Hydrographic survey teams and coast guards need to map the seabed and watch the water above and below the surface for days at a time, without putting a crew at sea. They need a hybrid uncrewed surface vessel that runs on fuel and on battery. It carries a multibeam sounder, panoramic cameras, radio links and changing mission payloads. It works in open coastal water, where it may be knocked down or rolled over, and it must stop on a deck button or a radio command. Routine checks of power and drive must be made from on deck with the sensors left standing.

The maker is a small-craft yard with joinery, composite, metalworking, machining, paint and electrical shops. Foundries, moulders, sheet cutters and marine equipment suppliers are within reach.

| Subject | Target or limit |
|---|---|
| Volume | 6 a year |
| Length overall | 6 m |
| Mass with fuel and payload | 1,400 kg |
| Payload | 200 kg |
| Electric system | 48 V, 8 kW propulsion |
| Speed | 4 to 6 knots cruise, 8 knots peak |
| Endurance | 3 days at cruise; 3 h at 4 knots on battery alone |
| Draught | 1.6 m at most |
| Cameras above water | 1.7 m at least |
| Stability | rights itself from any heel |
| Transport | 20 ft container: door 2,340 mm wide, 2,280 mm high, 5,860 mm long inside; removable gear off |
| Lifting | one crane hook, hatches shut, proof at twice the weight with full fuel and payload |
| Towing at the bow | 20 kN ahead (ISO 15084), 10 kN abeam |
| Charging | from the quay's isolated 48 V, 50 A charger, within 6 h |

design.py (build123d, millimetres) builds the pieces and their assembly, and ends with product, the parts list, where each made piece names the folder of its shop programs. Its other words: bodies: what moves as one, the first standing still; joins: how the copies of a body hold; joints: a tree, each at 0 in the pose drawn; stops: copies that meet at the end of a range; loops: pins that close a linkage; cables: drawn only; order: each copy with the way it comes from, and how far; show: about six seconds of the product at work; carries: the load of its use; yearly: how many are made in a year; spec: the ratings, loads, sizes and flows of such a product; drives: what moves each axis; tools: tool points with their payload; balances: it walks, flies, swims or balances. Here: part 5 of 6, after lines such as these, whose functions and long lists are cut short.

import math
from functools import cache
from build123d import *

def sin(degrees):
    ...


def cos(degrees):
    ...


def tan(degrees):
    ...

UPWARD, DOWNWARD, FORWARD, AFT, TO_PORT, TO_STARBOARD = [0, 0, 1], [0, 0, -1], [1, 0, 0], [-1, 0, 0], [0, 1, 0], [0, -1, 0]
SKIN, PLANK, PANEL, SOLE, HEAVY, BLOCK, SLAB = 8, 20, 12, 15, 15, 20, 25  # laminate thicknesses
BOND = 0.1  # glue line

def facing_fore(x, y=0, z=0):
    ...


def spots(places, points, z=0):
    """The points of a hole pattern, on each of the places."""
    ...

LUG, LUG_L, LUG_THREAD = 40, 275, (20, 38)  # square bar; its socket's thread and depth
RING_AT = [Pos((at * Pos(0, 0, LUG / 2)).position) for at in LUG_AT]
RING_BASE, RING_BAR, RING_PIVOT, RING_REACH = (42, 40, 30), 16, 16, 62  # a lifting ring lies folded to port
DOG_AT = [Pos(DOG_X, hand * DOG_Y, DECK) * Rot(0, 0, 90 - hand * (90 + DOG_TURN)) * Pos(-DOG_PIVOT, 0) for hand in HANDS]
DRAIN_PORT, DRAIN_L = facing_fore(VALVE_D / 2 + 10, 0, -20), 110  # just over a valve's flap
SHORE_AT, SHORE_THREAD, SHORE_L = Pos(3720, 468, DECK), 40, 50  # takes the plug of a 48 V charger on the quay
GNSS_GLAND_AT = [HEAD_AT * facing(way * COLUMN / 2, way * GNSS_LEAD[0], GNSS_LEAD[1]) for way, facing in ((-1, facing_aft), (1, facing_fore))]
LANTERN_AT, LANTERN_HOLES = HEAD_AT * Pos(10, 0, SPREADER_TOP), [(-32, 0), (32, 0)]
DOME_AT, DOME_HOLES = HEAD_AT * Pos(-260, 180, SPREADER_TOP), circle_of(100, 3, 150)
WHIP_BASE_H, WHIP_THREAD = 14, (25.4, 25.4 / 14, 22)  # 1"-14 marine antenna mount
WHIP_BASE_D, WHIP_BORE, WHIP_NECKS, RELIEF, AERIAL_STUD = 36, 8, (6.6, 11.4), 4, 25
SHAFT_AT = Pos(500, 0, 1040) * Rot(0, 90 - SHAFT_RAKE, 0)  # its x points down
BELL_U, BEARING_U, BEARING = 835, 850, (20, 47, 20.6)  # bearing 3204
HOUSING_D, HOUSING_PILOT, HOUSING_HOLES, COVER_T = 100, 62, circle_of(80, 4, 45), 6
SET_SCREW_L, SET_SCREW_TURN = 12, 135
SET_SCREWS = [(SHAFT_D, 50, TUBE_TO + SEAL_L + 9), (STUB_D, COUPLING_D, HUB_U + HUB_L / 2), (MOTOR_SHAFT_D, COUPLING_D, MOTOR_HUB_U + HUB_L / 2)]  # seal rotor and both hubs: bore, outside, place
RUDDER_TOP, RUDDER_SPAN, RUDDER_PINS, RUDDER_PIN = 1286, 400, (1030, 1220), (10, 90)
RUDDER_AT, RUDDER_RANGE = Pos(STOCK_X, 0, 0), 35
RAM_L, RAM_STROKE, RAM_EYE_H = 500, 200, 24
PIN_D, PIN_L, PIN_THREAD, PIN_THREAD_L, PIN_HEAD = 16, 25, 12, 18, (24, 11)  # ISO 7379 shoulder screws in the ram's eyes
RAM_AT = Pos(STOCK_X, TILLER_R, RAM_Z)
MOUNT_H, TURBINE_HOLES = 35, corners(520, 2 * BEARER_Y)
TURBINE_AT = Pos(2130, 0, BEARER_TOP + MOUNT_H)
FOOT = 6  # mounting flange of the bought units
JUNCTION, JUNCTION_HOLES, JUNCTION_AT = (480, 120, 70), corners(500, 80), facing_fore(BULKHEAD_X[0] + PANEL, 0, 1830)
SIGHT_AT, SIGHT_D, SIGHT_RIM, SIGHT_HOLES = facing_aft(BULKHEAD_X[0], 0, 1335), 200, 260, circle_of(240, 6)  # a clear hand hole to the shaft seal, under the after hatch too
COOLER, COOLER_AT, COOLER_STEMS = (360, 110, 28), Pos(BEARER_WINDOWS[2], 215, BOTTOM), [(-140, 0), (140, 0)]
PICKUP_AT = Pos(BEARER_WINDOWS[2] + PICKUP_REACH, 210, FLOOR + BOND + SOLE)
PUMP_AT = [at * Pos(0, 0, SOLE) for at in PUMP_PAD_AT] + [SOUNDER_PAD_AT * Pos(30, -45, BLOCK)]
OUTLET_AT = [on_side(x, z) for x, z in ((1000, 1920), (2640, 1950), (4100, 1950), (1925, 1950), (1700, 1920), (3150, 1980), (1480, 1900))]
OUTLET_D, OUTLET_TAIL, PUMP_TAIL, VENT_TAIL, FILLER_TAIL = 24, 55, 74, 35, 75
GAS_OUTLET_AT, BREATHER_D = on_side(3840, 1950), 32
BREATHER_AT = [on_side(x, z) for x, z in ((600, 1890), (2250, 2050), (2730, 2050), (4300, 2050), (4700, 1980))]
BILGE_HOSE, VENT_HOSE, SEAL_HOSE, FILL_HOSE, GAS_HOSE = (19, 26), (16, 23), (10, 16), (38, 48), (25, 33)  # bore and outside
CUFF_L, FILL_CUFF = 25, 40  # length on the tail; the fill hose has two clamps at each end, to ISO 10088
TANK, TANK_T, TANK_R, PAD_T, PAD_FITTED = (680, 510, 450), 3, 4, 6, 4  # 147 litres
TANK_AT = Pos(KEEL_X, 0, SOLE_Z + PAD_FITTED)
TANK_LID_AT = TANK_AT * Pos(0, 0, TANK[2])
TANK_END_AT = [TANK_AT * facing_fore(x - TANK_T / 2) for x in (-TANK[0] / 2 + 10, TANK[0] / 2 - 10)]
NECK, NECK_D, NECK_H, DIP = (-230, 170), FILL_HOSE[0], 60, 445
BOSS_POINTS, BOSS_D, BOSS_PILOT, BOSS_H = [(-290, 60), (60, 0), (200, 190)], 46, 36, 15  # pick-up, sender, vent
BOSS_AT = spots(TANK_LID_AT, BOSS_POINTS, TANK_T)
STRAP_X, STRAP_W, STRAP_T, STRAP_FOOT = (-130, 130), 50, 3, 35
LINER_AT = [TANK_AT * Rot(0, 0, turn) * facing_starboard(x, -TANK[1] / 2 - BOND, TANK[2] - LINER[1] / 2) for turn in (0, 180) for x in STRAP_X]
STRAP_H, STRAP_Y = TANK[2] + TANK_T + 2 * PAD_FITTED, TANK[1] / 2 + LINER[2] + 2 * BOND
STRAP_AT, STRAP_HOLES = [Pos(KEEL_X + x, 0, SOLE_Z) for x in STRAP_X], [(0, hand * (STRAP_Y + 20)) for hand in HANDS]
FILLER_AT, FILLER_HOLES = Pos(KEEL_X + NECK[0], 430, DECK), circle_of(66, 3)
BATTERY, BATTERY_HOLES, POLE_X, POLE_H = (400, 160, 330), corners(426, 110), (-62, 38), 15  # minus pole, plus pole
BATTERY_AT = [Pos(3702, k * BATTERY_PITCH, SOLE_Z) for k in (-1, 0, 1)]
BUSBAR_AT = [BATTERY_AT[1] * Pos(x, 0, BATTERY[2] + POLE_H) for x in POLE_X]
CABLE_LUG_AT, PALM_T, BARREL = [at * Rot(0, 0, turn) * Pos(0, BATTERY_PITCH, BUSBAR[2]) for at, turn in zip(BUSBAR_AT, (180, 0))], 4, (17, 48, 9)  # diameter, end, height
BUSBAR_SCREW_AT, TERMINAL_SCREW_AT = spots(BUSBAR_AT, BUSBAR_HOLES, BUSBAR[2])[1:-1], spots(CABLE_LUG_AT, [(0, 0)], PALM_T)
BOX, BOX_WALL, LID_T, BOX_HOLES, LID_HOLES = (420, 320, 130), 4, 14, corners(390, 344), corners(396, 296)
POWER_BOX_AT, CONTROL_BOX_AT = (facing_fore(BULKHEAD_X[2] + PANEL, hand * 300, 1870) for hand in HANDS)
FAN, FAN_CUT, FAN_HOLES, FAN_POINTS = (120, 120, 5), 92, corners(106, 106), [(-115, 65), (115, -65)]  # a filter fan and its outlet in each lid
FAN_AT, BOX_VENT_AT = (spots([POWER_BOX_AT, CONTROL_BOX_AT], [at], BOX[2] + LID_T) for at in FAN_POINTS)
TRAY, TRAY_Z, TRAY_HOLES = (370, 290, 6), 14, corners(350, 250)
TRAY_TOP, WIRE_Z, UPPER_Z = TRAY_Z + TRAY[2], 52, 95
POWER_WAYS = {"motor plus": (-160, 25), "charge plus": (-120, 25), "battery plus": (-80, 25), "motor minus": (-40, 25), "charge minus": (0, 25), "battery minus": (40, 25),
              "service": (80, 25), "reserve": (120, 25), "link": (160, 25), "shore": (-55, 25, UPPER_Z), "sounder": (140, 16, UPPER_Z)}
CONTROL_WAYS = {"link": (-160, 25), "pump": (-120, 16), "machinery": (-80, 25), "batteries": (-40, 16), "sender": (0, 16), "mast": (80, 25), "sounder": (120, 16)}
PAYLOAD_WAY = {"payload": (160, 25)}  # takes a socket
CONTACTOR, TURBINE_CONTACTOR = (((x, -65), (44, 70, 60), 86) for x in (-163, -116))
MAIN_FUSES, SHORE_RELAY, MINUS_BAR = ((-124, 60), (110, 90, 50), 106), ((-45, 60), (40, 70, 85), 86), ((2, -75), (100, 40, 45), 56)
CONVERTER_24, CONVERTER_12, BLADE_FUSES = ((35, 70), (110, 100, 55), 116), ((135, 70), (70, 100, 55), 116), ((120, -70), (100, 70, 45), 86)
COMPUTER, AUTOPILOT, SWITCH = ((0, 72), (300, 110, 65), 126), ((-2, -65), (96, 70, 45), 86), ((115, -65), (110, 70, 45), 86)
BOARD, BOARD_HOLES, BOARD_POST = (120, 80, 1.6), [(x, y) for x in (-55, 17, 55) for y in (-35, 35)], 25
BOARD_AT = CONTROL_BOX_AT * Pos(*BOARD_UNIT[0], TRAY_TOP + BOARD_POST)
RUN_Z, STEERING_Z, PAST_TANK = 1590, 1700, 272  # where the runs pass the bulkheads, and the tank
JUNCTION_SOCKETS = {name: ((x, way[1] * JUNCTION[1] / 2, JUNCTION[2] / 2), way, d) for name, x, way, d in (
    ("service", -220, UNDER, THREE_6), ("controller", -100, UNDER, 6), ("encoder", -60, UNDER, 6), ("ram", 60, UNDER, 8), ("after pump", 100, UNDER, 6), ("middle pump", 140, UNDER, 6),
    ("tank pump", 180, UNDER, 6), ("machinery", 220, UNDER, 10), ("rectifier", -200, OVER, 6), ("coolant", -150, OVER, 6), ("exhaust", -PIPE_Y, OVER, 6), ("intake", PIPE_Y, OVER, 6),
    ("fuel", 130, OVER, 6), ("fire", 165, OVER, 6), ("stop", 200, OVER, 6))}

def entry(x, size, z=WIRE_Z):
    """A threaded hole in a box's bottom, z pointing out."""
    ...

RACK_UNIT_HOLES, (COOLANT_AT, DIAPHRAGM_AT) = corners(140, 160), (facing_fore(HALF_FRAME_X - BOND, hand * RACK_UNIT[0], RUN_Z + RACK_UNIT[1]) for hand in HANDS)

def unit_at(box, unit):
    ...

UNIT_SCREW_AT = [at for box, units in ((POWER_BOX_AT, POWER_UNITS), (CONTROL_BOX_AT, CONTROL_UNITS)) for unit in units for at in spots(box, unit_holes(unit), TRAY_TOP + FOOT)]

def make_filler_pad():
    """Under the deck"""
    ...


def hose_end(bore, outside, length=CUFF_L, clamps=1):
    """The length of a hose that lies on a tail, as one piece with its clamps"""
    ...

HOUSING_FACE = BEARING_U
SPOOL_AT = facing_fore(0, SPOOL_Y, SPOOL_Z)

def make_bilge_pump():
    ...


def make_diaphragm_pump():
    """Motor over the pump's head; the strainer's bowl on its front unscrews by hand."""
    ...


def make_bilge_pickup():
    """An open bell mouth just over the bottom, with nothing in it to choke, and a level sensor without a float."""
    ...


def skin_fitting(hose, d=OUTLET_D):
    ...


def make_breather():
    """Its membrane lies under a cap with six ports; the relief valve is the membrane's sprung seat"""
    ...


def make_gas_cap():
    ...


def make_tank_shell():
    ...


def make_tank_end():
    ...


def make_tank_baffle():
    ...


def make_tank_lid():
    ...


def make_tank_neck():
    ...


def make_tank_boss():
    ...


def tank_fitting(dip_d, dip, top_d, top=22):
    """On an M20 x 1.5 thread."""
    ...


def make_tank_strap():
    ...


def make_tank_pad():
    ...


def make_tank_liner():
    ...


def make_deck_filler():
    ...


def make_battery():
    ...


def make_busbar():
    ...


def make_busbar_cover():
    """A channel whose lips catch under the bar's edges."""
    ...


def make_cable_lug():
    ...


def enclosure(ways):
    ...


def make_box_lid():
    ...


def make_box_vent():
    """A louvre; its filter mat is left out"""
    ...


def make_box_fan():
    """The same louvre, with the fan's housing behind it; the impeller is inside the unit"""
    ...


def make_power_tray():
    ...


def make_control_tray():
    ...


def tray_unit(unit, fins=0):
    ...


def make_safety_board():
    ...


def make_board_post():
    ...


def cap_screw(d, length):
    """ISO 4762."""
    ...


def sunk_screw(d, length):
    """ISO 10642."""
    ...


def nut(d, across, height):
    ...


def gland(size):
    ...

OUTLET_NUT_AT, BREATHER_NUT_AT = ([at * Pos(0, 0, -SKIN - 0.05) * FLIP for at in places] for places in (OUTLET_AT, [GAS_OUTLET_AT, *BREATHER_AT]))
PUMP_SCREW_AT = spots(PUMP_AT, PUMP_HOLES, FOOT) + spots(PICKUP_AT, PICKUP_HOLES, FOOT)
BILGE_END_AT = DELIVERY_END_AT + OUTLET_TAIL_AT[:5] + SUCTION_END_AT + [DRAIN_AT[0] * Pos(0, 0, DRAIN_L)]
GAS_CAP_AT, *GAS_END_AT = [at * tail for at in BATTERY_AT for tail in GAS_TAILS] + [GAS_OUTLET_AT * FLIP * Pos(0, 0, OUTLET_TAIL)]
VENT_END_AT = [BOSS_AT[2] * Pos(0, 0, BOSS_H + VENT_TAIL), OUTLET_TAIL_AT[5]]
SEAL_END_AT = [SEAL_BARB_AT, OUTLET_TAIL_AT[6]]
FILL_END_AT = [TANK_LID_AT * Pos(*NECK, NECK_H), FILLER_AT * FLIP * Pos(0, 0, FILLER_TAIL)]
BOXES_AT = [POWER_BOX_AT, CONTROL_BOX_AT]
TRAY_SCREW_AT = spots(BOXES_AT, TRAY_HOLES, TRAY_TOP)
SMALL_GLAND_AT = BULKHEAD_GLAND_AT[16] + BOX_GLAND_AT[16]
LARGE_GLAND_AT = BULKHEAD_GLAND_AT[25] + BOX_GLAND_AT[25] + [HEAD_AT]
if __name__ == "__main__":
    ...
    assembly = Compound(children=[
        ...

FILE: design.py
        *[at * make_bilge_pump() for at in PUMP_AT],  # Bilge pump
        DIAPHRAGM_AT * make_diaphragm_pump(),  # Diaphragm pump-1
        PICKUP_AT * make_bilge_pickup(),  # Bilge pickup-1
        *[at * cap_screw(5, 16) for at in PUMP_SCREW_AT],  # Pump screw
        *[at * skin_fitting(BILGE_HOSE) for at in OUTLET_AT[:5]],  # Skin fitting
        OUTLET_AT[5] * skin_fitting(VENT_HOSE),  # Vent fitting-1
        OUTLET_AT[6] * skin_fitting(SEAL_HOSE),  # Seal vent-1
        *[at * nut(OUTLET_D, 32, 8) for at in OUTLET_NUT_AT],  # Skin fitting nut
        GAS_OUTLET_AT * skin_fitting(GAS_HOSE, BREATHER_D),  # Gas outlet-1
        *[at * make_breather() for at in BREATHER_AT],  # Breather
        *[at * nut(BREATHER_D, 41, 8) for at in BREATHER_NUT_AT],  # Breather nut
        *[at * hose_end(*GAS_HOSE) for at in GAS_END_AT],  # Gas hose end
        GAS_CAP_AT * make_gas_cap(),  # Gas cap-1
        *[at * hose_end(*BILGE_HOSE) for at in BILGE_END_AT],  # Bilge hose end
        *[at * hose_end(*VENT_HOSE) for at in VENT_END_AT],  # Vent hose end
        *[at * hose_end(*SEAL_HOSE) for at in SEAL_END_AT],  # Seal hose end
        *[at * hose_end(*FILL_HOSE, FILL_CUFF, 2) for at in FILL_END_AT],  # Fill hose end
        TANK_AT * make_tank_shell(),  # Tank shell-1
        *[at * make_tank_end() for at in TANK_END_AT],  # Tank end
        TANK_AT * facing_fore(-TANK_T / 2) * make_tank_baffle(),  # Tank baffle-1
        TANK_LID_AT * make_tank_lid(),  # Tank lid-1
        TANK_LID_AT * Pos(*NECK) * make_tank_neck(),  # Tank neck-1
        *[at * make_tank_boss() for at in BOSS_AT],  # Tank boss
        BOSS_AT[0] * Pos(0, 0, BOSS_H) * tank_fitting(10, DIP, 12),  # Fuel pick-up-1
        BOSS_AT[1] * Pos(0, 0, BOSS_H) * tank_fitting(16, DIP, 24),  # Fuel sender-1
        BOSS_AT[2] * Pos(0, 0, BOSS_H) * tank_fitting(16, 30, VENT_HOSE[0], VENT_TAIL),  # Tank vent-1
        *[at * Pos(0, 0, z) * make_tank_pad() for z in (0, STRAP_H - PAD_T) for at in STRAP_AT],  # Tank pad
        *[at * make_tank_liner() for at in LINER_AT],  # Tank liner
        *[at * make_tank_strap() for at in STRAP_AT],  # Tank strap
        *[at * cap_screw(6, 16) for at in spots(STRAP_AT, STRAP_HOLES, STRAP_T)],  # Strap screw
        FILLER_AT * make_deck_filler(),  # Deck filler-1
        *[at * sunk_screw(4, 20) for at in spots(FILLER_AT, FILLER_HOLES, 3)],  # Filler screw
        FILLER_AT * Pos(0, 0, -SKIN - BOND - HEAVY) * make_filler_pad(),  # Filler pad-1
        *[at * make_battery() for at in BATTERY_AT],  # Battery
        *[at * cap_screw(6, 20) for at in spots(BATTERY_AT, BATTERY_HOLES, FOOT)],  # Battery screw
        *[at * make_busbar() for at in BUSBAR_AT],  # Busbar
        *[at * cap_screw(8, 16) for at in BUSBAR_SCREW_AT],  # Busbar screw
        *[at * make_cable_lug() for at in CABLE_LUG_AT],  # Cable lug
        *[at * cap_screw(8, 20) for at in TERMINAL_SCREW_AT],  # Terminal screw
        *[at * make_busbar_cover() for at in BUSBAR_AT],  # Busbar cover
        POWER_BOX_AT * enclosure(POWER_WAYS),  # Power box-1
        CONTROL_BOX_AT * enclosure(CONTROL_WAYS | PAYLOAD_WAY),  # Control box-1
        *[at * make_box_lid() for at in spots(BOXES_AT, [(0, 0)], BOX[2])],  # Box lid
        *[at * cap_screw(4, 25) for at in spots(BOXES_AT, LID_HOLES, BOX[2] + LID_T)],  # Lid screw
        *[at * make_box_fan() for at in FAN_AT],  # Box fan
        *[at * make_box_vent() for at in BOX_VENT_AT],  # Box vent
        *[at * cap_screw(4, 16) for k in (0, 1) for at in spots([FAN_AT[k], BOX_VENT_AT[k]], FAN_HOLES, FAN[2])],  # Fan screw
        POWER_BOX_AT * Pos(0, 0, TRAY_Z) * make_power_tray(),  # Power tray-1
        CONTROL_BOX_AT * Pos(0, 0, TRAY_Z) * make_control_tray(),  # Control tray-1
        *[at * cap_screw(4, 16) for at in TRAY_SCREW_AT],  # Tray screw
        *[unit_at(POWER_BOX_AT, unit) * tray_unit(CONTACTOR) for unit in (CONTACTOR, TURBINE_CONTACTOR)],  # Contactor
        unit_at(POWER_BOX_AT, SHORE_RELAY) * tray_unit(SHORE_RELAY),  # Shore relay-1
        unit_at(POWER_BOX_AT, MAIN_FUSES) * tray_unit(MAIN_FUSES),  # Main fuses-1
        unit_at(POWER_BOX_AT, MINUS_BAR) * tray_unit(MINUS_BAR),  # Minus bar-1
        unit_at(POWER_BOX_AT, CONVERTER_24) * tray_unit(CONVERTER_24, 8),  # Service converter-1
        unit_at(POWER_BOX_AT, CONVERTER_12) * tray_unit(CONVERTER_12, 5),  # Computer converter-1
        unit_at(POWER_BOX_AT, BLADE_FUSES) * tray_unit(BLADE_FUSES),  # Blade fuses-1
        unit_at(CONTROL_BOX_AT, COMPUTER) * tray_unit(COMPUTER, 22),  # Mission computer-1
        unit_at(CONTROL_BOX_AT, AUTOPILOT) * tray_unit(AUTOPILOT),  # Autopilot-1
        unit_at(CONTROL_BOX_AT, SWITCH) * tray_unit(SWITCH),  # Network switch-1
        *[at * cap_screw(4, 12) for at in UNIT_SCREW_AT],  # Unit screw
        BOARD_AT * make_safety_board(),  # Safety board-1
        *[at * make_board_post() for at in spots(BOARD_AT, BOARD_HOLES, -BOARD_POST)],  # Board post
        *[at * cap_screw(3, 6) for at in spots(BOARD_AT, BOARD_HOLES, BOARD[2])],  # Board screw
        *[at * gland(12) for at in GNSS_GLAND_AT],  # Lead gland
        *[at * gland(16) for at in SMALL_GLAND_AT],  # Small gland
        *[at * gland(25) for at in LARGE_GLAND_AT],  # Large gland
    ])

# ================================================================ product
LAMINATE, STAINLESS, STEEL, ALUMINIUM, SHEET = "phenolic laminate", "stainless steel 316", "structural steel S355", "aluminium 6061-T6", "aluminium 5052-H32"
ACETAL, RUBBER, SPONGE = "acetal (POM)", "rubber NBR", "foam"  # the last is closed-cell EPDM sponge
GREY, INSIDE, BLACK, ANTIFOULING = "#9aa7bb paint", "#d9d6c8 plastic", "#16181d paint", "#3a3f46 paint"
CAMERA = "panoramic network camera 130 mm, PoE 6 W, IP67"
FACE_SEAL = "bellows face seal for a 25 mm shaft and a 50 mm stern tube, with vent barb"
LIFTING_RING = "folding lifting ring M20, working load 2.5 t, with a clamping spring that keeps it where it is put"
TAPE = "biaxial glass tape in epoxy resin, laid wet over fillets of thickened epoxy"
LAGGING_TAPE = "exhaust lagging tape, glass fibre, 12 mm as wound"
THRUST_BEARING = "double-row angular contact ball bearing 3204-2RS, 20 x 47 x 20.6"
MOTOR = "permanent-magnet motor 48 V 8 kW 1400 rpm, liquid-cooled, with resolver, flange FF215"
RAM = "linear actuator 24 V 110 W, 1500 N, stroke 200, self-locking screw, IP66"
TURBINE = "micro-turbine with permanent-magnet starter motor and generator on its shaft, 7 kW, recuperated, diesel, air bearings, with igniter and exhaust thermocouple"
SIGHT = "watertight screw-in inspection hatch, opening 200, with a clear lid"


def point(place, x=0, y=0, z=0):
    return [round(v, 3) for v in (place * Pos(x, y, z)).position]


def made(material, finish, **more):
    return {"material": material, "finish": finish, **more}


def bought(name, finish, grams, material=None, **more):
    return {"bought": name, "finish": finish, "grams": grams, **({"material": material} if material else {}), **more}


def fastener(name):
    """A4 stainless."""
    return {"bought": name, "material": STAINLESS, "finish": "stainless steel"}


def thread(d, pitch, z0, z1, male=False, at=(0, 0)):
    return {"male": male, "d": d, "pitch": pitch, "from": [*at, z0], "to": [*at, z1]}


def set_screw_thread(bore, outside, u):
    ends = [[d / 2 * cos(SET_SCREW_TURN), d / 2 * sin(SET_SCREW_TURN), u] for d in (outside, bore)]
    return [{"male": False, "d": 6, "pitch": 1, "from": ends[0], "to": ends[1]}]


def box_threads(ways):
    entries = [{"male": False, "d": way[1], "pitch": 1.5, "from": point(entry(*way)), "to": point(entry(*way), z=-BOX_WALL)} for way in ways.values()]
    return entries + [thread(4, 0.7, top, top - 12, at=point) for points, top in ((LID_HOLES, BOX[2]), (TRAY_HOLES, TRAY_Z)) for point in points]


PIECES = {
    "Bottom": made(LAMINATE, GREY),
    "Starboard bilge": made(LAMINATE, GREY),
    "Port bilge": made(LAMINATE, GREY),
    "Starboard side": made(LAMINATE, GREY),
    "Port side": made(LAMINATE, GREY),
    "Main deck": made(LAMINATE, GREY),
    "After deck": made(LAMINATE, GREY),
    "Foredeck": made(LAMINATE, GREY),
    "Hull taping": bought(f"{TAPE}, inside the hull", INSIDE, 11000, "resin"),
    "Deck taping": bought(f"{TAPE}, under the decks", GREY, 3500, "resin"),
    "Starboard knuckle taping": bought(f"{TAPE}, outside the starboard knuckle, faired and painted", GREY, 1900, "resin"),
    "Port knuckle taping": bought(f"{TAPE}, outside the port knuckle, faired and painted", GREY, 1900, "resin"),
    "Starboard chine taping": bought(f"{TAPE}, outside the starboard chine, faired and painted", GREY, 1900, "resin"),
    "Port chine taping": bought(f"{TAPE}, outside the port chine, faired and painted", GREY, 1900, "resin"),
    "Transom": made(LAMINATE, GREY),
    "Stem": made(LAMINATE, INSIDE),
    "Steering bulkhead": made(LAMINATE, INSIDE),
    "Machinery bulkhead": made(LAMINATE, INSIDE),
    "Battery bulkhead": made(LAMINATE, INSIDE),
    "Collision bulkhead": made(LAMINATE, INSIDE),
    "Steering frame": made(LAMINATE, INSIDE),
    "Half frame": made(LAMINATE, INSIDE),
    "Tank frame": made(LAMINATE, INSIDE),
    "Payload frame": made(LAMINATE, INSIDE),
    "Bow frame": made(LAMINATE, INSIDE),
    "Knuckle stringer": made(LAMINATE, INSIDE),
    "Side stringer": made(LAMINATE, INSIDE),
    "Bearer": made(LAMINATE, INSIDE),
    "Girder": made(LAMINATE, INSIDE),
    "Keelson": made(LAMINATE, INSIDE),
    "Sole ledge": made(LAMINATE, INSIDE),
    "Tank sole": made(LAMINATE, INSIDE),
    "Sole screw": fastener("ISO10642 M6x35"),
    "Battery sole": made(LAMINATE, INSIDE),
    "Payload sole": made(LAMINATE, INSIDE),
    "Steering shelf": made(LAMINATE, INSIDE),
    "Pump pad": made(LAMINATE, INSIDE),
    "Pickup pad": made(LAMINATE, INSIDE),
    "Sounder pad": made(LAMINATE, INSIDE),
    "Cable rack": made(LAMINATE, INSIDE),
    "Tank chock": made(LAMINATE, INSIDE),
    "Lug doubler": made(LAMINATE, INSIDE),
    "Lifting lug": made(STAINLESS, "stainless steel"),
    "Ring base": bought(LIFTING_RING, GREY, 400, STAINLESS, threads=[thread(LUG_THREAD[0], 2.5, 0, -RING_BASE[2], True)]),
    "Lifting ring": bought(LIFTING_RING, GREY, 480, STAINLESS),
    "Lug bolt": fastener("ISO4762 M12x90"),
    "Lug washer": fastener("ISO7089 M12"),
    "Lug nut": fastener("ISO7040 M12"),
    "Payload rail": made(ALUMINIUM, "anodised aluminium"),
    "Rail screw": fastener("ISO10642 M6x25"),
    "Mast coaming": made(LAMINATE, BLACK),
    "Payload coaming": made(LAMINATE, BLACK),
    "Fore coaming": made(LAMINATE, BLACK),
    "After coaming": made(LAMINATE, BLACK),
    "Tank coaming": made(LAMINATE, INSIDE),
    "Service coaming": made(LAMINATE, INSIDE),
    "Bow coaming": made(LAMINATE, INSIDE),
    "Tank ledge": made(LAMINATE, INSIDE),
    "Service ledge": made(LAMINATE, INSIDE),
    "Bow ledge": made(LAMINATE, INSIDE),
    "Mast gasket": made(SPONGE, "black rubber"),
    "Payload gasket": made(SPONGE, "black rubber"),
    "Fore gasket": made(SPONGE, "black rubber"),
    "After gasket": made(SPONGE, "black rubber"),
    "Tank gasket": made(SPONGE, "black rubber"),
    "Service gasket": made(SPONGE, "black rubber"),
    "Bow gasket": made(SPONGE, "black rubber"),
    "Mast hatch": made(LAMINATE, GREY),
    "Payload hatch": made(LAMINATE, GREY),
    "Fore hatch": made(LAMINATE, GREY),
    "After hatch": made(LAMINATE, GREY),
    "Tank hatch": made(LAMINATE, GREY),
    "Service hatch": made(LAMINATE, GREY),
    "Bow hatch": made(LAMINATE, GREY),
    "Tank hatch screw": fastener("ISO10642 M5x20"),
    "Service hatch screw": fastener("ISO10642 M6x25"),
    "Mast hatch screw": fastener("ISO10642 M6x25"),
    "Payload hatch screw": fastener("ISO10642 M5x20"),
    "Small hatch screw": fastener("ISO10642 M4x16"),
    "Hatch beam": made(LAMINATE, INSIDE),
    "Guide pin": made(ALUMINIUM, "anodised aluminium"),
    "Guide screw": fastener("ISO10642 M8x30"),
    "Guide plate": made(LAMINATE, INSIDE),
    "Hatch dog": made(ACETAL, "black plastic"),
    "Dog screw": bought("countersunk screw ISO 10642 M6 x 50, with locking patch", "stainless steel", 11, STAINLESS, threads=[thread(6, 1, -20, -50, True)]),  # set for a light drag
    "Cleat": bought("cleat 150 mm, black anodised aluminium, two holes", BLACK, 140, ALUMINIUM),
    "Cleat screw": fastener("ISO10642 M8x60"),
    "Cleat plate": made(STAINLESS, "stainless steel"),
    "Cleat nut": fastener("ISO7040 M8"),
    "Deck pad": made(LAMINATE, INSIDE),
    "Bow eye": made(STAINLESS, "stainless steel"),
    "Eye plate": made(STAINLESS, "stainless steel"),
    "Eye screw": fastener("ISO10642 M8x30"),
    "Eye nut": fastener("ISO7040 M8"),
    "Nose cap": made("foam", "#16181d plastic"),
    "Nose plate": made(LAMINATE, INSIDE),
    "Nose screw": fastener("ISO4762 M10x35"),
    "Keel fin": made(STEEL, ANTIFOULING),
    "Ballast plate": made(STEEL, ANTIFOULING),
    "Keel flange": made(STEEL, ANTIFOULING),
    "Keel backing": made(STEEL, ANTIFOULING),
    "Keel bolt": fastener("ISO4762 M16x60"),
    "Keel anode": bought("hull anode 160 x 50 x 20, holes 100 apart", "zinc", 950, "zinc"),
    "Anode screw": fastener("ISO4762 M8x30"),
    "Ballast cheek": made("cast iron", ANTIFOULING),
    "Ballast bolt": fastener("ISO4762 M16x100"),
    "Ballast nut": fastener("ISO10511 M16"),
    "Mast front": made(SHEET, GREY),
    "Mast back": made(SHEET, GREY),
    "Mast flange": made(SHEET, GREY),
    "Mast ring": made(LAMINATE, INSIDE),
    "Mast cap": made(SHEET, GREY),
    "Socket plug": fastener("ISO4026 M10x10"),
    "Mast screw": fastener("ISO10642 M10x40"),
    "Exhaust pipe": made(STAINLESS, "stainless steel"),
    "Intake pipe": made(STAINLESS, "stainless steel"),
    "Exhaust wrap": bought(LAGGING_TAPE, "#d8d2c0 plastic", 700, "glass"),
    "Duct plate": made(STAINLESS, "stainless steel"),
    "Duct screw": fastener("ISO4762 M6x16"),
    "Harness socket": bought("keyed circular bulkhead socket M25 x 1.5, Ethernet with power, IP68, with potted lead", "nickel", 90, "brass C360", threads=[thread(25, 1.5, 0, -10, True)]),
    "Pipe bush": bought("insulating bush 60 x 90, pressed glass fibre, 550 C", "#3a3f46 plastic", 70, "glass"),
    "Pipe gland": bought("insulating gland 61 x 90, pressed glass fibre, with 8 mm graphite rope packing for a sliding 60 mm pipe, 450 C", "#3a3f46 plastic", 75, "glass"),
    "Flap valve": bought("solenoid flap valve DN60 for gas to 400 C, 24 V 12 W, spring shut, with clamp socket, and a drain port that is open while it is shut", "stainless steel", 1300, STAINLESS,
                         threads=[{"male": False, "d": 16, "pitch": 1.5, "from": list(DRAIN_PORT.position), "to": list((DRAIN_PORT * Pos(0, 0, -14)).position)}]),
    "Drain tail": bought("long hose tail M16 x 1.5, for 19 mm hose", "stainless steel", 160, STAINLESS, threads=[thread(16, 1.5, 0, -11, True)]),
    "Drain plug": bought("hexagon plug M16 x 1.5", "stainless steel", 42, STAINLESS, threads=[thread(16, 1.5, 0, -11, True)]),
    "Valve wrap": bought(LAGGING_TAPE, "#d8d2c0 plastic", 350, "glass"),
    "Stop button": bought("emergency stop button 22 mm, IP67, 24 V 3 A", "red plastic", 90, threads=[thread(22, 1.5, 0, -20, True)]),
    "Key switch": bought("flush key switch 22 mm, two poles, IP67, 60 V 2 A", "stainless steel", 70, STAINLESS, threads=[thread(22, 1.5, 0, -16, True)]),
    "Button nut": bought("back nut M22 x 1.5", "nickel", 12, "brass C360", threads=[thread(22, 1.5, 0, 6)]),
    "Shore inlet": bought("flush charging inlet M40 x 1.5, 58 V 63 A, two poles and a pilot pair, touch-proof, IP68 under its screw cap", GREY, 220, STAINLESS, threads=[thread(SHORE_THREAD, 1.5, 0, -22, True)]),
    "Inlet nut": bought("back nut M40 x 1.5", "nickel", 30, "brass C360", threads=[thread(SHORE_THREAD, 1.5, 0, 6)]),
    "Head base": made(ALUMINIUM, BLACK),
    "Head column": made(ALUMINIUM, BLACK),
    "Head shelf": made(ALUMINIUM, BLACK),
    "Tie rod": fastener("ROD M8x380"),
    "Tie rod nut": fastener("ISO7040 M8"),
    "Head pillar": made(ALUMINIUM, BLACK),
    "Spreader": made(LAMINATE, BLACK),
    "Spreader screw": fastener("ISO10642 M8x30"),
    "Camera": bought(CAMERA, "#e6e6e2 plastic", 550),
    "Camera lens": bought(CAMERA, "black plastic", 20),
    "Camera screw": fastener("ISO4762 M4x10"),
    "Radio unit": bought("marine radio router with AIS, PoE ports and 12 V outputs, fed by PoE, 40 W, IP67", BLACK, 1600, ALUMINIUM),
    "Radio screw": fastener("ISO4762 M4x8"),
    "GNSS pedestal": made(ACETAL, "white plastic"),
    "GNSS antenna": bought("GNSS antenna 94 mm, IP67", "black plastic", 250, threads=[thread(10, 1.5, 0, 22)]),
    "GNSS screw": fastener("ISO4762 M10x80"),
    "Lantern": bought("all-round LED lantern and strobe, 12 V 6 W, IP67", "black plastic", 700, threads=[thread(6, 1, 0, 14, at=p) for p in LANTERN_HOLES]),
    "Side light": bought("LED side light, 12 V 1 W, IP67", "#c8ccd0 plastic", 60),
    "Side light screw": fastener("ISO4762 M4x16"),
    "Satellite dome": bought("satellite antenna dome 240 mm, IP67", "#c4c8d4 plastic", 1300, threads=[thread(6, 1, 0, 14, at=p) for p in DOME_HOLES]),
    "Spreader fixing": fastener("ISO4762 M6x25"),
    "Whip base": made(STAINLESS, "stainless steel", threads=[thread(16, 2, -RELIEF, -AERIAL_STUD, True)]),
    "Coax grommet": bought("cable grommet 6 x 8, EPDM", "black rubber", 1),
    "Whip": bought("VHF whip antenna 1.36 m, 1 inch 14 ferrule", "white plastic", 450, threads=[thread(*WHIP_THREAD[:2], 0, WHIP_THREAD[2] + 3)]),
    "Stick antenna": bought("LTE stick antenna 220 mm", "#a8acb4 plastic", 150, threads=[thread(16, 2, 0, -AERIAL_STUD, True)]),
    "Short whip": bought("UHF antenna 390 mm", "white plastic", 200, threads=[thread(16, 2, 0, -AERIAL_STUD, True)]),
    "Port antenna": bought("AIS antenna 260 mm", "white plastic", 220, threads=[thread(16, 2, 0, -AERIAL_STUD, True)]),
    "Aerial nut": fastener("ISO4035 M16"),
    "Stern tube": made(LAMINATE, ANTIFOULING),
    "Skeg": made(LAMINATE, GREY),
    "Shaft log": bought("thickened epoxy resin, poured round the stern tube", GREY, 90, "resin"),
    "Stern bearing": bought("water-lubricated shaft bearing 25 x 40 x 100", "black plastic", 100, LAMINATE),
    "Shaft seal": bought(FACE_SEAL, "black rubber", 180, "rubber NBR"),
    "Seal rotor": bought(FACE_SEAL, "stainless steel", 210, STAINLESS, threads=set_screw_thread(*SET_SCREWS[0])),
    "Hose clamp": bought("worm-drive hose clamp DIN 3017, 50 to 70 x 12", "stainless steel", 35, STAINLESS),
    "Bell housing": bought("bell housing for motor flange FF215, 165 long, bored 62 H7 with four M8", "aluminium", 3000, ALUMINIUM, threads=[thread(8, 1.25, HOUSING_FACE, BELL_U, at=p) for p in HOUSING_HOLES]),
    "Motor frame": made(LAMINATE, INSIDE),
    "Thrust housing": made(ALUMINIUM, "anodised aluminium"),
    "Thrust cover": made(STAINLESS, "stainless steel"),
    "Housing screw": fastener("ISO4762 M8x40"),
    "Bearing outer ring": bought(THRUST_BEARING, "steel", 100, "stainless steel 420"),
    "Bearing inner ring": bought(THRUST_BEARING, "steel", 60, "stainless steel 420"),
    "Locknut": bought("bearing locknut KM4, M20 x 1, self-locking", "stainless steel", 20, STAINLESS, threads=[thread(20, 1, 0, 6)]),
    "Propeller shaft": made(STAINLESS, "stainless steel"),
    "Propeller key": bought("parallel key DIN 6885 A 6 x 6 x 45", "stainless steel", 12, STAINLESS),
    "Hub key": bought("parallel key DIN 6885 A 6 x 6 x 28", "stainless steel", 8, STAINLESS),
    "Propeller": bought("propeller 13 x 12 inch, three blades, right hand, bored to ISO 4566 for a 25 mm shaft", "bronze", 2700, "phosphor bronze"),
    "Propeller washer": fastener("ISO7089 M16"),
    "Propeller nut": fastener("ISO10511 M16x1.5"),
    "Anode": bought("shaft anode 25 mm, split clamp collar", "zinc", 260, "zinc"),
    "Shaft hub": bought("jaw coupling hub size 28, bore 18, keyed", "aluminium", 330, ALUMINIUM, threads=set_screw_thread(*SET_SCREWS[1])),
    "Spider": bought("jaw coupling spider size 28, 98 Shore A", "red plastic", 25, "TPU"),
    "Motor hub": bought("jaw coupling hub size 28, bore 28, keyed", "aluminium", 300, ALUMINIUM, threads=set_screw_thread(*SET_SCREWS[2])),
    "Set screw": fastener("ISO4026 M6x12"),
    "Motor": bought(MOTOR, "#27435f paint", 27000, ALUMINIUM),
    "Motor rotor": bought(MOTOR, "steel", 12500, "steel C45"),
    "Motor screw": fastener("ISO4762 M12x70"),
    "Motor washer": fastener("ISO7089 M12"),
    "Motor nut": fastener("ISO7040 M12"),
    "Rudder tube": made(LAMINATE, INSIDE),
    "Rudder log": bought("thickened epoxy resin, poured round the rudder tube", GREY, 12, "resin"),
    "Rudder bush": made(ACETAL, "white plastic"),
    "Lip seal": bought("radial shaft seal 30 x 40 x 7, stainless spring", "black rubber", 8, "rubber NBR"),
    "Rudder stock": made(STAINLESS, "stainless steel"),
    "Rudder pin": fastener("ISO2338 10x90"),
    "Port rudder half": made(LAMINATE, GREY),
    "Starboard rudder half": made(LAMINATE, GREY),
    "Encoder magnet": {"bought": "MAGNET 6x3"},
    "Thrust collar": made(STAINLESS, "stainless steel"),
    "Collar screw": fastener("ISO4026 M8x10"),
    "Tiller": made(ALUMINIUM, "anodised aluminium"),
    "Tiller cap": made(ALUMINIUM, "anodised aluminium"),
    "Tiller screw": fastener("ISO4762 M8x35"),
    "Ram": bought(RAM, "dark grey paint", 2600, ALUMINIUM),
    "Ram rod": bought(RAM, "stainless steel", 600, STAINLESS),
    "Ram pin": bought("shoulder screw ISO 7379 16 x 25, M12, with locking patch", "stainless steel", 92, STAINLESS, threads=[thread(PIN_THREAD, 1.75, 0, -PIN_THREAD_L, True)]),
    "Ram post": made(ALUMINIUM, "anodised aluminium"),
    "Post screw": fastener("ISO4762 M6x25"),
    "Rudder stop": made(ALUMINIUM, "anodised aluminium"),
    "Stop screw": fastener("ISO4762 M8x60"),
    "Encoder bracket": made(SHEET, "anodised aluminium"),
    "Bracket screw": fastener("ISO4762 M6x16"),
    "Rudder encoder": bought("magnetic absolute angle sensor, 14 bit, CAN, 24 V 0.5 W, IP67", "black plastic", 70),
    "Encoder screw": fastener("ISO4762 M4x10"),
    "Turbine": bought(TURBINE, "stainless steel", 56000, "stainless steel 304"),
    "Turbine spool": bought(TURBINE, "steel", 2400, "stainless steel 304"),
    "Air filter": bought("cone air filter, 60 mm neck with clamp", "#8a2a22 plastic", 350, "PP"),
    "Sleeve clamp": bought("exhaust sleeve clamp 60 x 80, two bolts", "stainless steel", 380, STAINLESS),
    "Exhaust riser": made(STAINLESS, "stainless steel"),
    "Riser wrap": bought(LAGGING_TAPE, "#d8d2c0 plastic", 230, "glass"),
    "Exhaust bellows": bought("exhaust bellows DN60 with a clamp socket at each end, one with a funnel", "stainless steel", 700, STAINLESS),
    "Intake boot": bought("intake hose 60 mm with a flared end and its clamp", "black rubber", 260, "rubber NBR"),
    "Boot clamp": bought("worm-drive hose clamp DIN 3017, 60 to 80 x 12", "stainless steel", 38, STAINLESS),
    "Turbine mount": bought("captive marine mount 44 x 35, rubber in a steel cap, two M8 studs", "stainless steel", 140, STAINLESS, threads=[thread(8, 1.25, 0, -20, True), thread(8, 1.25, MOUNT_H, MOUNT_H + 20, True)]),
    "Mount nut": fastener("ISO7040 M8"),
    "Machinery shelf": made(ALUMINIUM, "anodised aluminium"),
    "Shelf screw": fastener("ISO4762 M8x25"),
    "Motor controller": bought("motor controller 48 V 300 A, liquid-cooled, CAN, IP67", "aluminium", 6000, ALUMINIUM),
    "Water trap": bought("water separator for intake air, with duckbill drain, 60 mm spigots", "black plastic", 2200, "PP"),
    "Shelf unit screw": fastener("ISO4762 M5x12"),
    "Junction block": bought("sealed panel-mount fuse and CAN switching block, 24 V 30 A, with a separate feed for the pumps, 15 keyed sockets", "black plastic", 2700, "PA6-GF30 V0"),
    "Sight ring": bought(SIGHT, "white plastic", 220, "PC V0", threads=[thread(SIGHT_D, 4, FOOT, -PANEL)]),

    "Sight lid": bought(SIGHT, "clear", 300, "PC V0", threads=[thread(SIGHT_D, 4, FOOT, -PANEL, True)]),
    "Coolant pump": bought("coolant pump with header tank, 24 V 50 W", "#e6e6e2 plastic", 3000, "PA6-GF30"),
    "Rectifier": bought("turbine control unit: starter and rectifier 48 V 7 kW with brake chopper, igniter driver, thermocouple input and fuel control, liquid-cooled, CAN, IP65", "aluminium", 13000, ALUMINIUM),
    "Fuel unit": bought("fuel filter, metering pump and spring-shut valve, 24 V 30 W", "aluminium", 2800, ALUMINIUM),
    "Extinguisher": bought("automatic engine-room extinguisher 2 kg, releasing at 79 C, with bracket and a pressure switch 24 V 3 A that opens as it empties", "red paint", 4100, "mild steel S235"),
    "Heat detector": bought("engine-room heat detector, contact 24 V 3 A that opens at 71 C, IP67", "red paint", 300, ALUMINIUM),
    "Radio stop": bought("radio stop receiver with built-in antenna, 24 V 2 W, with a latching contact 24 V 3 A that a coded signal opens, IP67", "dark grey plastic", 350, "PC-ABS V0"),
    "Sounder processor": bought("multibeam sounder processor, 24 V 60 W, IP67", "dark grey paint", 6000, ALUMINIUM),
    "Reserve battery": bought("reserve battery LiFePO4 24 V 20 Ah, with protection board and thermistor", "dark grey plastic", 5000, "PC-ABS V0"),
    "Reserve charger": bought("DC uninterruptible supply 24 V 30 A with LiFePO4 charger 28.4 V 5 A, remote on and off, and a fused permanent output, IP67", "aluminium", 1100, ALUMINIUM),
    "Battery switch": bought("remote battery switch 58 V 400 A, latching solenoid with two control inputs and manual override, with a class T fuse 350 A, IP67", "#a02018 plastic", 1100, "PA6-GF30 V0"),
    "Wall screw": fastener("ISO4762 M5x16"),
    "Keel cooler": bought("keel cooler 360 x 110, two M20 stems", "bronze", 5500, "phosphor bronze", threads=[thread(20, 2.5, 0, 35, True, p) for p in COOLER_STEMS]),
    "Cooler nut": fastener("ISO4035 M20"),
    "Sounder": bought("multibeam echo sounder head, 400 kHz", "black plastic", 7000, "titanium grade 2"),
    "Sounder screw": fastener("ISO4762 M8x50"),
    "Bilge pump": bought("bilge pump with level switch, 24 V 40 W, 19 mm outlet", "#2a5caa plastic", 450, "ABS"),
    "Diaphragm pump": bought("self-priming diaphragm bilge pump with strainer, 24 V 40 W, lift 3 m, 19 mm tails", "#2a5caa plastic", 2000, "PA6-GF30"),
    "Bilge pickup": bought("bilge suction foot for 19 mm hose, with field-effect level switch 24 V 5 A", "black plastic", 120, "PA6-GF30"),
    "Pump screw": fastener("ISO4762 M5x16"),
    "Skin fitting": bought("skin fitting M24 x 1.5 with non-return flap, for 19 mm hose", "stainless steel", 110, STAINLESS, threads=[thread(OUTLET_D, 1.5, 0, -25, True)]),
    "Vent fitting": bought("fuel tank vent M24 x 1.5 with flame gauze, open both ways, for 16 mm hose", "stainless steel", 110, STAINLESS, threads=[thread(OUTLET_D, 1.5, 0, -25, True)]),
    "Seal vent": bought("skin fitting M24 x 1.5 for 10 mm hose", "stainless steel", 110, STAINLESS, threads=[thread(OUTLET_D, 1.5, 0, -25, True)]),
    "Skin fitting nut": bought("back nut M24 x 1.5", "stainless steel", 28, STAINLESS, threads=[thread(OUTLET_D, 1.5, 0, 8)]),
    "Gas outlet": bought("skin fitting M32 x 1.5 with non-return flap, for 25 mm hose", "stainless steel", 190, STAINLESS, threads=[thread(BREATHER_D, 1.5, 0, -25, True)]),
    "Breather": bought("membrane breather M32 x 1.5, 16 l/min both ways at 12 mbar, with relief at 25 mbar, IP68", GREY, 110, STAINLESS, threads=[thread(BREATHER_D, 1.5, 0, -20, True)]),
    "Breather nut": bought("back nut M32 x 1.5", "stainless steel", 42, STAINLESS, threads=[thread(BREATHER_D, 1.5, 0, 8)]),
    "Gas hose end": bought("fire-sleeved silicone hose 25 x 33, its end with a worm-drive clamp", "#a8482a rubber", 36, "silicone"),
    "Gas cap": bought("fire-sleeved silicone blanking cap 25 mm, with a worm-drive clamp", "#a8482a rubber", 42, "silicone"),
    "Bilge hose end": bought("bilge hose 19 x 26, its end with a worm-drive clamp", "#b8b4a8 rubber", 30, "rubber NBR"),
    "Vent hose end": bought("fuel vent hose 16 x 23, ISO 7840, its end with a worm-drive clamp", "black rubber", 28, "rubber NBR"),
    "Seal hose end": bought("water hose 10 x 16, its end with a worm-drive clamp", "#b8b4a8 rubber", 20, "rubber NBR"),
    "Fill hose end": bought("fuel fill hose 38 x 48, ISO 7840, its end with a worm-drive clamp and a second beside it", "black rubber", 100, "rubber NBR"),
    "Tank shell": made(SHEET, "aluminium"),
    "Tank end": made(SHEET, "aluminium"),
    "Tank baffle": made(SHEET, "aluminium"),
    "Tank lid": made(SHEET, "aluminium"),
    "Tank neck": made(ALUMINIUM, "aluminium"),
    "Tank boss": made(ALUMINIUM, "aluminium"),
    "Fuel pick-up": bought("fuel pick-up tube 445 mm, M20 x 1.5", "stainless steel", 130, STAINLESS, threads=[thread(20, 1.5, 0, -14, True)]),
    "Fuel sender": bought("capacitive fuel level sender 445 mm, M20 x 1.5, 12 V", "stainless steel", 220, STAINLESS, threads=[thread(20, 1.5, 0, -14, True)]),
    "Tank vent": bought("roll-over vent valve M20 x 1.5, for 16 mm hose", "stainless steel", 80, STAINLESS, threads=[thread(20, 1.5, 0, -14, True)]),
    "Tank pad": made(SPONGE, "black rubber"),
    "Tank liner": made(RUBBER, "black rubber"),
    "Tank strap": made(STAINLESS, "stainless steel"),
    "Strap screw": fastener("ISO4762 M6x16"),
    "Deck filler": bought("flush deck filler with cap, for 38 mm hose", GREY, 300, STAINLESS),
    "Filler screw": fastener("ISO10642 M4x20"),
    "Filler pad": made(LAMINATE, INSIDE),
    "Battery": bought("lithium battery module 48 V 3.5 kWh, sealed in its own case, with a burst valve into a tee for 25 mm gas hose, two lifting handles, fuse, management board and thermistors", "#30343a paint", 40000, ALUMINIUM, threads=[thread(8, 1.25, BATTERY[2] + POLE_H, BATTERY[2] - 1, at=(x, 0)) for x in POLE_X]),
    "Battery screw": fastener("ISO4762 M6x20"),
    "Busbar": made("copper", "tin"),
    "Busbar screw": fastener("ISO4762 M8x16"),
    "Cable lug": bought("tubular cable lug 70 mm2, M8", "tin", 45, "copper"),
    "Terminal screw": fastener("ISO4762 M8x20"),
    "Busbar cover": bought("clip-on cover profile for 30 mm busbar, cut to length", "#e06a10 plastic", 70, "PVC", flexible=True),
    "Power box": bought("enclosure base 420 x 320 x 130, IP67, eleven threaded entries", "#d4d6d4 plastic", 2000, "PC V0", threads=box_threads(POWER_WAYS)),
    "Control box": bought("enclosure base 420 x 320 x 130, IP67, eight threaded entries", "#d4d6d4 plastic", 2000, "PC V0", threads=box_threads(CONTROL_WAYS | PAYLOAD_WAY)),
    "Box lid": bought("clear enclosure lid 420 x 320 with seal and two fan cut-outs", "clear", 900, "PC V0",
                      threads=[thread(4, 0.7, LID_T, 0, at=(x + i, y + j)) for x, y in FAN_POINTS for i, j in FAN_HOLES]),
    "Box fan": bought("filter fan 24 V 3 W, 25 m3/h, for a cut-out 92 x 92, IP54", "#d4d6d4 plastic", 200, "PC-ABS V0"),
    "Box vent": bought("outlet filter for a cut-out 92 x 92, IP54", "#d4d6d4 plastic", 70, "PC-ABS V0"),
    "Fan screw": fastener("ISO4762 M4x16"),
    "Lid screw": fastener("ISO4762 M4x25"),
    "Power tray": made(ALUMINIUM, "anodised aluminium"),
    "Control tray": made(ALUMINIUM, "anodised aluminium"),
    "Tray screw": fastener("ISO4762 M4x16"),
    "Contactor": bought("hermetically sealed contactor 48 V 400 A, for current both ways, with precharge, coil 24 V 2 W", "black plastic", 450, "PA6-GF30 V0"),
    "Shore relay": bought("sealed two-pole relay 58 V 80 A, coil 24 V 2 W", "black plastic", 300, "PA6-GF30 V0"),
    "Main fuses": bought("four-way fuse holder 58 V, fuses 300 A, 200 A, 63 A and 25 A", "#a02018 plastic", 650, "PA6-GF30 V0"),
    "Minus bar": bought("covered busbar with shunt, 48 V 500 A", "black plastic", 500, "PA6-GF30 V0"),
    "Service converter": bought("isolated converter 48 V to 24 V 720 W, limited to 30 A", "aluminium", 1100, ALUMINIUM),
    "Computer converter": bought("isolated converter 24 V to 12 V 180 W", "aluminium", 600, ALUMINIUM),
    "Blade fuses": bought("blade fuse block, ten ways in three groups, 32 V 30 A", "black plastic", 250, "PA6-GF30 V0"),
    "Mission computer": bought("fanless mission computer, 12 V 45 W", BLACK, 2800, ALUMINIUM),
    "Autopilot": bought("autopilot with inertial unit and CAN, 12 V 5 W", "black plastic", 350),
    "Network switch": bought("Ethernet switch, eight ports, two with PoE, 12 V 6 W without its PoE load", "#27435f paint", 450, ALUMINIUM),
    "Unit screw": fastener("ISO4762 M4x12"),
    "Safety board": made("FR4", "green"),
    "Board post": bought("hexagon spacer M3 x 25, male and female", "nickel", 5, "brass C360", threads=[thread(3, 0.5, 0, -6, True), thread(3, 0.5, BOARD_POST, BOARD_POST - 8)]),
    "Board screw": fastener("ISO4762 M3x6"),
    "Lead gland": bought("cable gland M12 x 1.5, IP68", "black plastic", 5, "PA6", threads=[thread(12, 1.5, 0, -8, True)]),
    "Small gland": bought("cable gland M16 x 1.5, IP68", "black plastic", 8, "PA6", threads=[thread(16, 1.5, 0, -8, True)]),
    "Large gland": bought("cable gland M25 x 1.5, IP68", "black plastic", 20, "PA6", threads=[thread(25, 1.5, 0, -8, True)]),
}
for piece, words in PIECES.items():
    if "bought" not in words:
        words["folder"] = piece.lower().replace(" ", "_")


def many(name, last, first=1):
    return [f"{name}-{k}" for k in range(first, last + 1)]


def one(*names):
    return [f"{name}-1" for name in names]


def axis(place, way=1):
    return [round(way * v, 6) for v in Plane(place).z_dir]


# ---------------------------------------------------------------- what moves
RINGS, DOGS = ["after ring", "forward ring"], ["starboard dog", "port dog"]
BODIES = {
    "hull": [],
    "propeller": one("Propeller shaft", "Propeller key", "Hub key", "Propeller", "Propeller washer", "Propeller nut", "Anode", "Seal rotor", "Bearing inner ring", "Locknut",
                     "Shaft hub", "Spider", "Motor hub", "Motor rotor") + many("Set screw", 3),
    "rudder": one("Rudder stock", "Port rudder half", "Starboard rudder half", "Encoder magnet", "Thrust collar", "Collar screw", "Tiller", "Tiller cap", "Ram pin")
    + many("Rudder pin", 2) + many("Tiller screw", 2),
    "ram": one("Ram"),
    "ram rod": one("Ram rod"),
    "spool": one("Turbine spool"),
    **{name: [copy] for name, copy in zip(RINGS + DOGS, many("Lifting ring", 2) + many("Hatch dog", 2))},
}
JOINTS = [
    {"name": "propeller", "type": "hinge", "on": "hull", "moves": "propeller", "at": point(SHAFT_AT), "axis": axis(SHAFT_AT)},
    {"name": "rudder", "type": "hinge", "on": "hull", "moves": "rudder", "at": point(RUDDER_AT, z=RUDDER_TOP), "axis": UPWARD, "range": [-RUDDER_RANGE, RUDDER_RANGE]},
    {"name": "ram swing", "type": "hinge", "on": "hull", "moves": "ram", "at": point(RAM_AT, RAM_L), "axis": UPWARD, "range": [-1, 6]},
    {"name": "ram stroke", "type": "slide", "on": "ram", "moves": "ram rod", "at": point(RAM_AT), "axis": FORWARD, "range": [-RAM_STROKE / 2, RAM_STROKE / 2]},
    {"name": "turbine", "type": "hinge", "on": "hull", "moves": "spool", "at": point(TURBINE_AT * SPOOL_AT), "axis": FORWARD},
    *[{"name": name, "type": "hinge", "on": "hull", "moves": name, "at": point(at, z=RING_PIVOT), "axis": FORWARD, "range": [0, 180], "holds_by": [f"Ring base-{k}", f"Lifting ring-{k}"]}
      for k, (name, at) in enumerate(zip(RINGS, RING_AT), 1)],
    *[{"name": name, "type": "hinge", "on": "hull", "moves": name, "at": point(at), "axis": UPWARD, "range": [0, 180], "holds_by": [f"Dog screw-{k}", f"Hatch dog-{k}"]}
      for k, (name, at) in enumerate(zip(DOGS, DOG_AT), 1)],
]
DRIVES = [
    {"joint": "propeller", "by": one("Motor", "Motor rotor"), "rated": 55, "peak": 70, "speed": 1400 * 6},
    # 1500 N on the tiller gives 186 N m at full helm, of which the bushes take 14. The ram has no brake: its screw locks itself
    {"joint": "rudder", "by": one("Ram", "Ram rod"), "rated": 120, "peak": 160, "speed": 9, "brake": True},
    {"joint": "turbine", "by": one("Turbine", "Turbine spool"), "rated": 0.6, "peak": 0.7, "speed": 110000 * 6},
]

# ---------------------------------------------------------------- joins
BULKHEADS = one("Steering bulkhead", "Machinery bulkhead", "Battery bulkhead", "Collision bulkhead")
FRAMES = one("Transom", "Stem", "Steering frame", "Tank frame", "Payload frame", "Bow frame")
MIDSHIP_FRAMES = one("Machinery bulkhead", "Tank frame", "Battery bulkhead")
SKIN_PANELS = one("Bottom", "Starboard bilge", "Port bilge", "Starboard side", "Port side")
DECK_OF = {"Mast": "Main deck", "Payload": "Main deck", "Fore": "Foredeck", "After": "After deck"}
FLUSH_IN = {"Tank": "Main deck", "Service": "Mast hatch", "Bow": "Foredeck"}


def joined(how, piece, others):
    return [[piece, other, how] for other in others]


JOINS = [
    # The tape joins every panel and frame to its neighbours; the edges that stand square to the skin are glued to it as well
    *joined("glue", "Hull taping-1", SKIN_PANELS + BULKHEADS + FRAMES + many("Half frame", 2)),
    *joined("glue", "Deck taping-1", BULKHEADS + one("Transom", "Stem", "After deck", "Main deck", "Foredeck", "Starboard side", "Port side", "Hull taping")),
    *[join for hand in ("Starboard", "Port") for seam, panel in (("knuckle", f"{hand} side"), ("chine", "Bottom")) for join in joined("glue", f"{hand} {seam} taping-1", one(f"{hand} bilge", panel))],
    *joined("glue", "Bottom-1", MIDSHIP_FRAMES + one("Payload frame") + many("Bearer", 2) + many("Girder", 6) + many("Keel backing", 2) + many("Pump pad", 2)
            + one("Keelson", "Pickup pad", "Sounder pad", "Skeg", "Shaft log", "Rudder log", "Starboard bilge", "Port bilge")),
    *joined("glue", "Starboard bilge-1", MIDSHIP_FRAMES + ["Half frame-2"]),
    *joined("glue", "Port bilge-1", MIDSHIP_FRAMES + ["Half frame-1"]),
    *joined("glue", "Starboard side-1", MIDSHIP_FRAMES + ["Half frame-2", "Knuckle stringer-2", "Side stringer-2", "Steering shelf-1", "Starboard bilge-1"]),
    *joined("glue", "Port side-1", MIDSHIP_FRAMES + ["Half frame-1", "Knuckle stringer-1", "Side stringer-1", "Steering shelf-1", "Port bilge-1"]),
    *[join for stringer_copy in many("Knuckle stringer", 2) + many("Side stringer", 2) for join in joined("glue", stringer_copy, BULKHEADS + FRAMES)],
    *joined("glue", "Main deck-1", BULKHEADS + many("Half frame", 2) + many("Deck pad", 2) + many("Guide plate", 2)
            + one("Tank frame", "Payload frame", "Starboard side", "Port side", "Filler pad")),
    *joined("glue", "After deck-1", one("Starboard side", "Port side")),
    *joined("glue", "Foredeck-1", one("Starboard side", "Port side")),
    *[join for name, deck in DECK_OF.items() for join in joined("glue", f"{deck}-1", one(f"{name} coaming", f"{name} gasket"))],
    *[join for name, deck in FLUSH_IN.items() for join in [[*one(deck, f"{name} coaming"), "glue"], *joined("glue", f"{name} ledge-1", one(f"{name} coaming", f"{name} gasket"))]],
    *[[rack, frame, "glue"] for rack, frame in zip(many("Cable rack", 2), many("Half frame", 2)[::-1])],
    *joined("glue", "Tank sole-1", many("Tank chock", 3)), *joined("glue", "Tank sole-2", many("Tank chock", 6, 4)),
    *joined("glue", "Tank shell-1", many("Tank liner", 4)),
    *joined("glue", "Bottom-1", one("Keel flange", "Keel cooler", "Sounder")),
    *joined("glue", "Port side-1", many("Skin fitting", 5) + many("Breather", len(BREATHER_AT)) + one("Vent fitting", "Seal vent", "Gas outlet")),
    *joined("glue", "Steering bulkhead-1", one("Sight ring")),
    *joined("glue", "Main deck-1", many("Lifting lug", 2) + many("Cleat plate", 4)),
    *[[*one(*pair), "glue"] for pair in (("Main deck", "Deck filler"), ("Main deck", "Shore inlet"), ("Foredeck", "Eye plate"), ("Stem", "Nose plate"), ("Mast hatch", "Mast flange"), ("Mast ring", "Duct plate"))],
    *joined("glue", "Payload sole-1", many("Sole ledge", 2)),
    *[[pad, wall, "glue"] for pad, wall in zip(many("Sole ledge", 2) + many("Lug doubler", 2), one("Payload frame", "Collision bulkhead", "Machinery bulkhead", "Battery bulkhead"))],
    *[[frame, bearer, "glue"] for frame, bearer in zip(many("Half frame", 2), many("Bearer", 2)[::-1])],
    *joined("glue", "Keelson-1", one("Collision bulkhead", "Bow frame")),
    *joined("glue", "Steering shelf-1", many("Knuckle stringer", 2) + one("Transom", "Steering frame", "Rudder tube")),
    *joined("glue", "Motor frame-1", many("Bearer", 2)),
    *joined("glue", "Stern tube-1", one("Shaft log", "Skeg", "Steering bulkhead", "Stern bearing")),
    # a rubber cuff is pushed on its tube, and a band draws it tight
    *[join for cuff, tube, bands in ((*one("Shaft seal", "Stern tube"), many("Hose clamp", 2)), (*one("Intake boot", "Water trap"), one("Boot clamp")))
      for join in ([cuff, tube, "press"], *joined("clamp", cuff, bands))],
    *joined("glue", "Rudder tube-1", one("Rudder log")),
    *joined("press", "Rudder tube-1", many("Rudder bush", 2) + many("Lip seal", 2)),  # blade and collar keep the bushes in
    *joined("press", "Rudder stock-1", many("Rudder pin", 2)),  # m6 in reamed holes, then potted in the blade
    *joined("glue", "Rudder stock-1", one("Port rudder half", "Starboard rudder half", "Encoder magnet")),  # the magnet is poled across its diameter
    *joined("glue", "Port rudder half-1", one("Starboard rudder half")),
    *joined("clamp", "Propeller shaft-1", one("Anode")),
    *[[pad, seat, "glue"] for pad, seat in zip(many("Tank pad", 4), ["Tank sole-2", "Tank sole-1"] + many("Tank strap", 2))],
    *joined("glue", "Nose cap-1", one("Nose plate")),
    *joined("weld", "Keel fin-1", one("Keel flange", "Ballast plate")),
    *joined("weld", "Bow eye-1", one("Eye plate")),  # TIG all round: a fillet under the plate, and a weld dressed flush on top, which leaves no crevice
    *joined("weld", "Tank shell-1", many("Tank end", 2) + one("Tank baffle", "Tank lid")),
    *joined("weld", "Tank lid-1", many("Tank end", 2) + many("Tank boss", 3) + one("Tank neck")),
    *joined("glue", "Mast hatch-1", one("Hatch beam", "Mast ring")),
    *joined("weld", "Mast front-1", one("Mast flange", "Mast cap", "Mast back")),
    *joined("weld", "Mast back-1", one("Mast flange", "Mast cap")),
    *joined("weld", "Duct plate-1", one("Intake pipe")),
    *joined("glue", "Duct plate-1", one("Pipe gland")),
    *joined("linked", "Flap valve-1", one("Valve wrap")),
    *[[socket, valve, "clamp"] for socket, valve in zip(one("Exhaust bellows", "Intake boot"), many("Flap valve", 2))],
    *joined("linked", "Exhaust pipe-1", one("Exhaust wrap")),
    *joined("linked", "Exhaust riser-1", one("Riser wrap")),
    *joined("clamp", "Turbine-1", one("Air filter", "Sleeve clamp")),
    *joined("clamp", "Exhaust riser-1", one("Sleeve clamp", "Exhaust bellows")),
    *[[end, tail, "clamp"] for end, tail in zip(many("Bilge hose end", len(BILGE_END_AT)) + many("Vent hose end", 2) + many("Seal hose end", 2) + many("Fill hose end", 2),
                                                many("Bilge pump", 3) + one("Diaphragm pump") + many("Skin fitting", 5)
                                                + one("Bilge pickup", "Diaphragm pump", "Drain tail", "Tank vent", "Vent fitting", "Shaft seal", "Seal vent", "Tank neck", "Deck filler"))],
    *[[end, tail, "clamp"] for end, tail in zip(one("Gas cap") + many("Gas hose end", len(GAS_END_AT)), sorted(2 * many("Battery", 3)) + one("Gas outlet"))],
    *[[cover, bar, "snap"] for cover, bar in zip(many("Busbar cover", 2), many("Busbar", 2))],
    *[[pipe, valve, "clamp"] for pipe, valve in zip(one("Exhaust pipe", "Intake pipe"), many("Flap valve", 2))],
    *joined("glue", "Mast back-1", many("Pipe bush", 2)),
    *joined("glue", "Whip base-1", one("Coax grommet")),
]

# ---------------------------------------------------------------- cables and hoses
BEND = 3.6  # bend radius in diameters
RED, DARK, ORANGE, LEAD, HOSE, PALE, BRICK = "red rubber", "black rubber", "#e06a10 rubber", "#55585c rubber", "#2a4f8a rubber", "#b8b4a8 rubber", "#a8482a rubber"


def cable(d, finish, *corners_, ends_on="hull"):
    """A run from corner to corner, each corner rounded."""
    points = [Vector(*corner) for corner in corners_]
    ways = [(b - a).normalized() for a, b in zip(points, points[1:])]
    stations = [(points[0], ways[0])]
    for corner, before, after in zip(points[1:], ways, ways[1:]):
        reach = BEND * d * tan(before.get_angle(after) / 2)
        stations += [(corner - before * reach, before), (corner + after * reach, after)]
    stations.append((points[-1], ways[-1]))
    bodies = ["hull"] * (len(stations) - 1) + [ends_on]
    return {"d": d, "finish": finish, "through": [[body, [round(v, 2) for v in at], [round(v, 4) for v in way]] for body, (at, way) in zip(bodies, stations)]}


def below(at, z):
    return (at[0], at[1], z)


def rise(end, z=RUN_Z):
    """The last corner, straight over or under a terminal, and the terminal."""
    return below(end, z), end


def plug(home, socket, z=None, out=None):
    """The last corner and a socket: the corner lies at a level z, or so far out."""
    at, way, _ = socket
    return rise(point(home, *at), z) if z else (point(home, *(Vector(at) + Vector(*way) * out)), point(home, *at))


def from_junction(name, z):
    return plug(JUNCTION_AT, JUNCTION_SOCKETS[name], z)[::-1]


def rim(unit, x, up, z=WIRE_Z):
    """A terminal on the top (up = 1) or the bottom (-1) of a unit in a box."""
    (_, middle), size, _ = unit
    return (x, middle + up * size[1] / 2, z)


def on_front(unit, x, y, z):
    """The last corner, at a level z, and a terminal on the front of a unit in a box."""
    return rise((x, y, TRAY_TOP + unit[1][2]), z)


def from_power(name, unit, z=RUN_Z):
    x, _, *level = POWER_WAYS[name]
    return rise(point(POWER_BOX_AT, *rim(unit, x, -1, *level)), z)[::-1]


def from_control(name, unit, z=RUN_Z):
    return rise(point(CONTROL_BOX_AT, *rim(unit, CONTROL_WAYS[name][0], -1)), z)[::-1]


def within(home, d, finish, *corners_):
    return cable(d, finish, *[point(home, *corner) for corner in corners_])
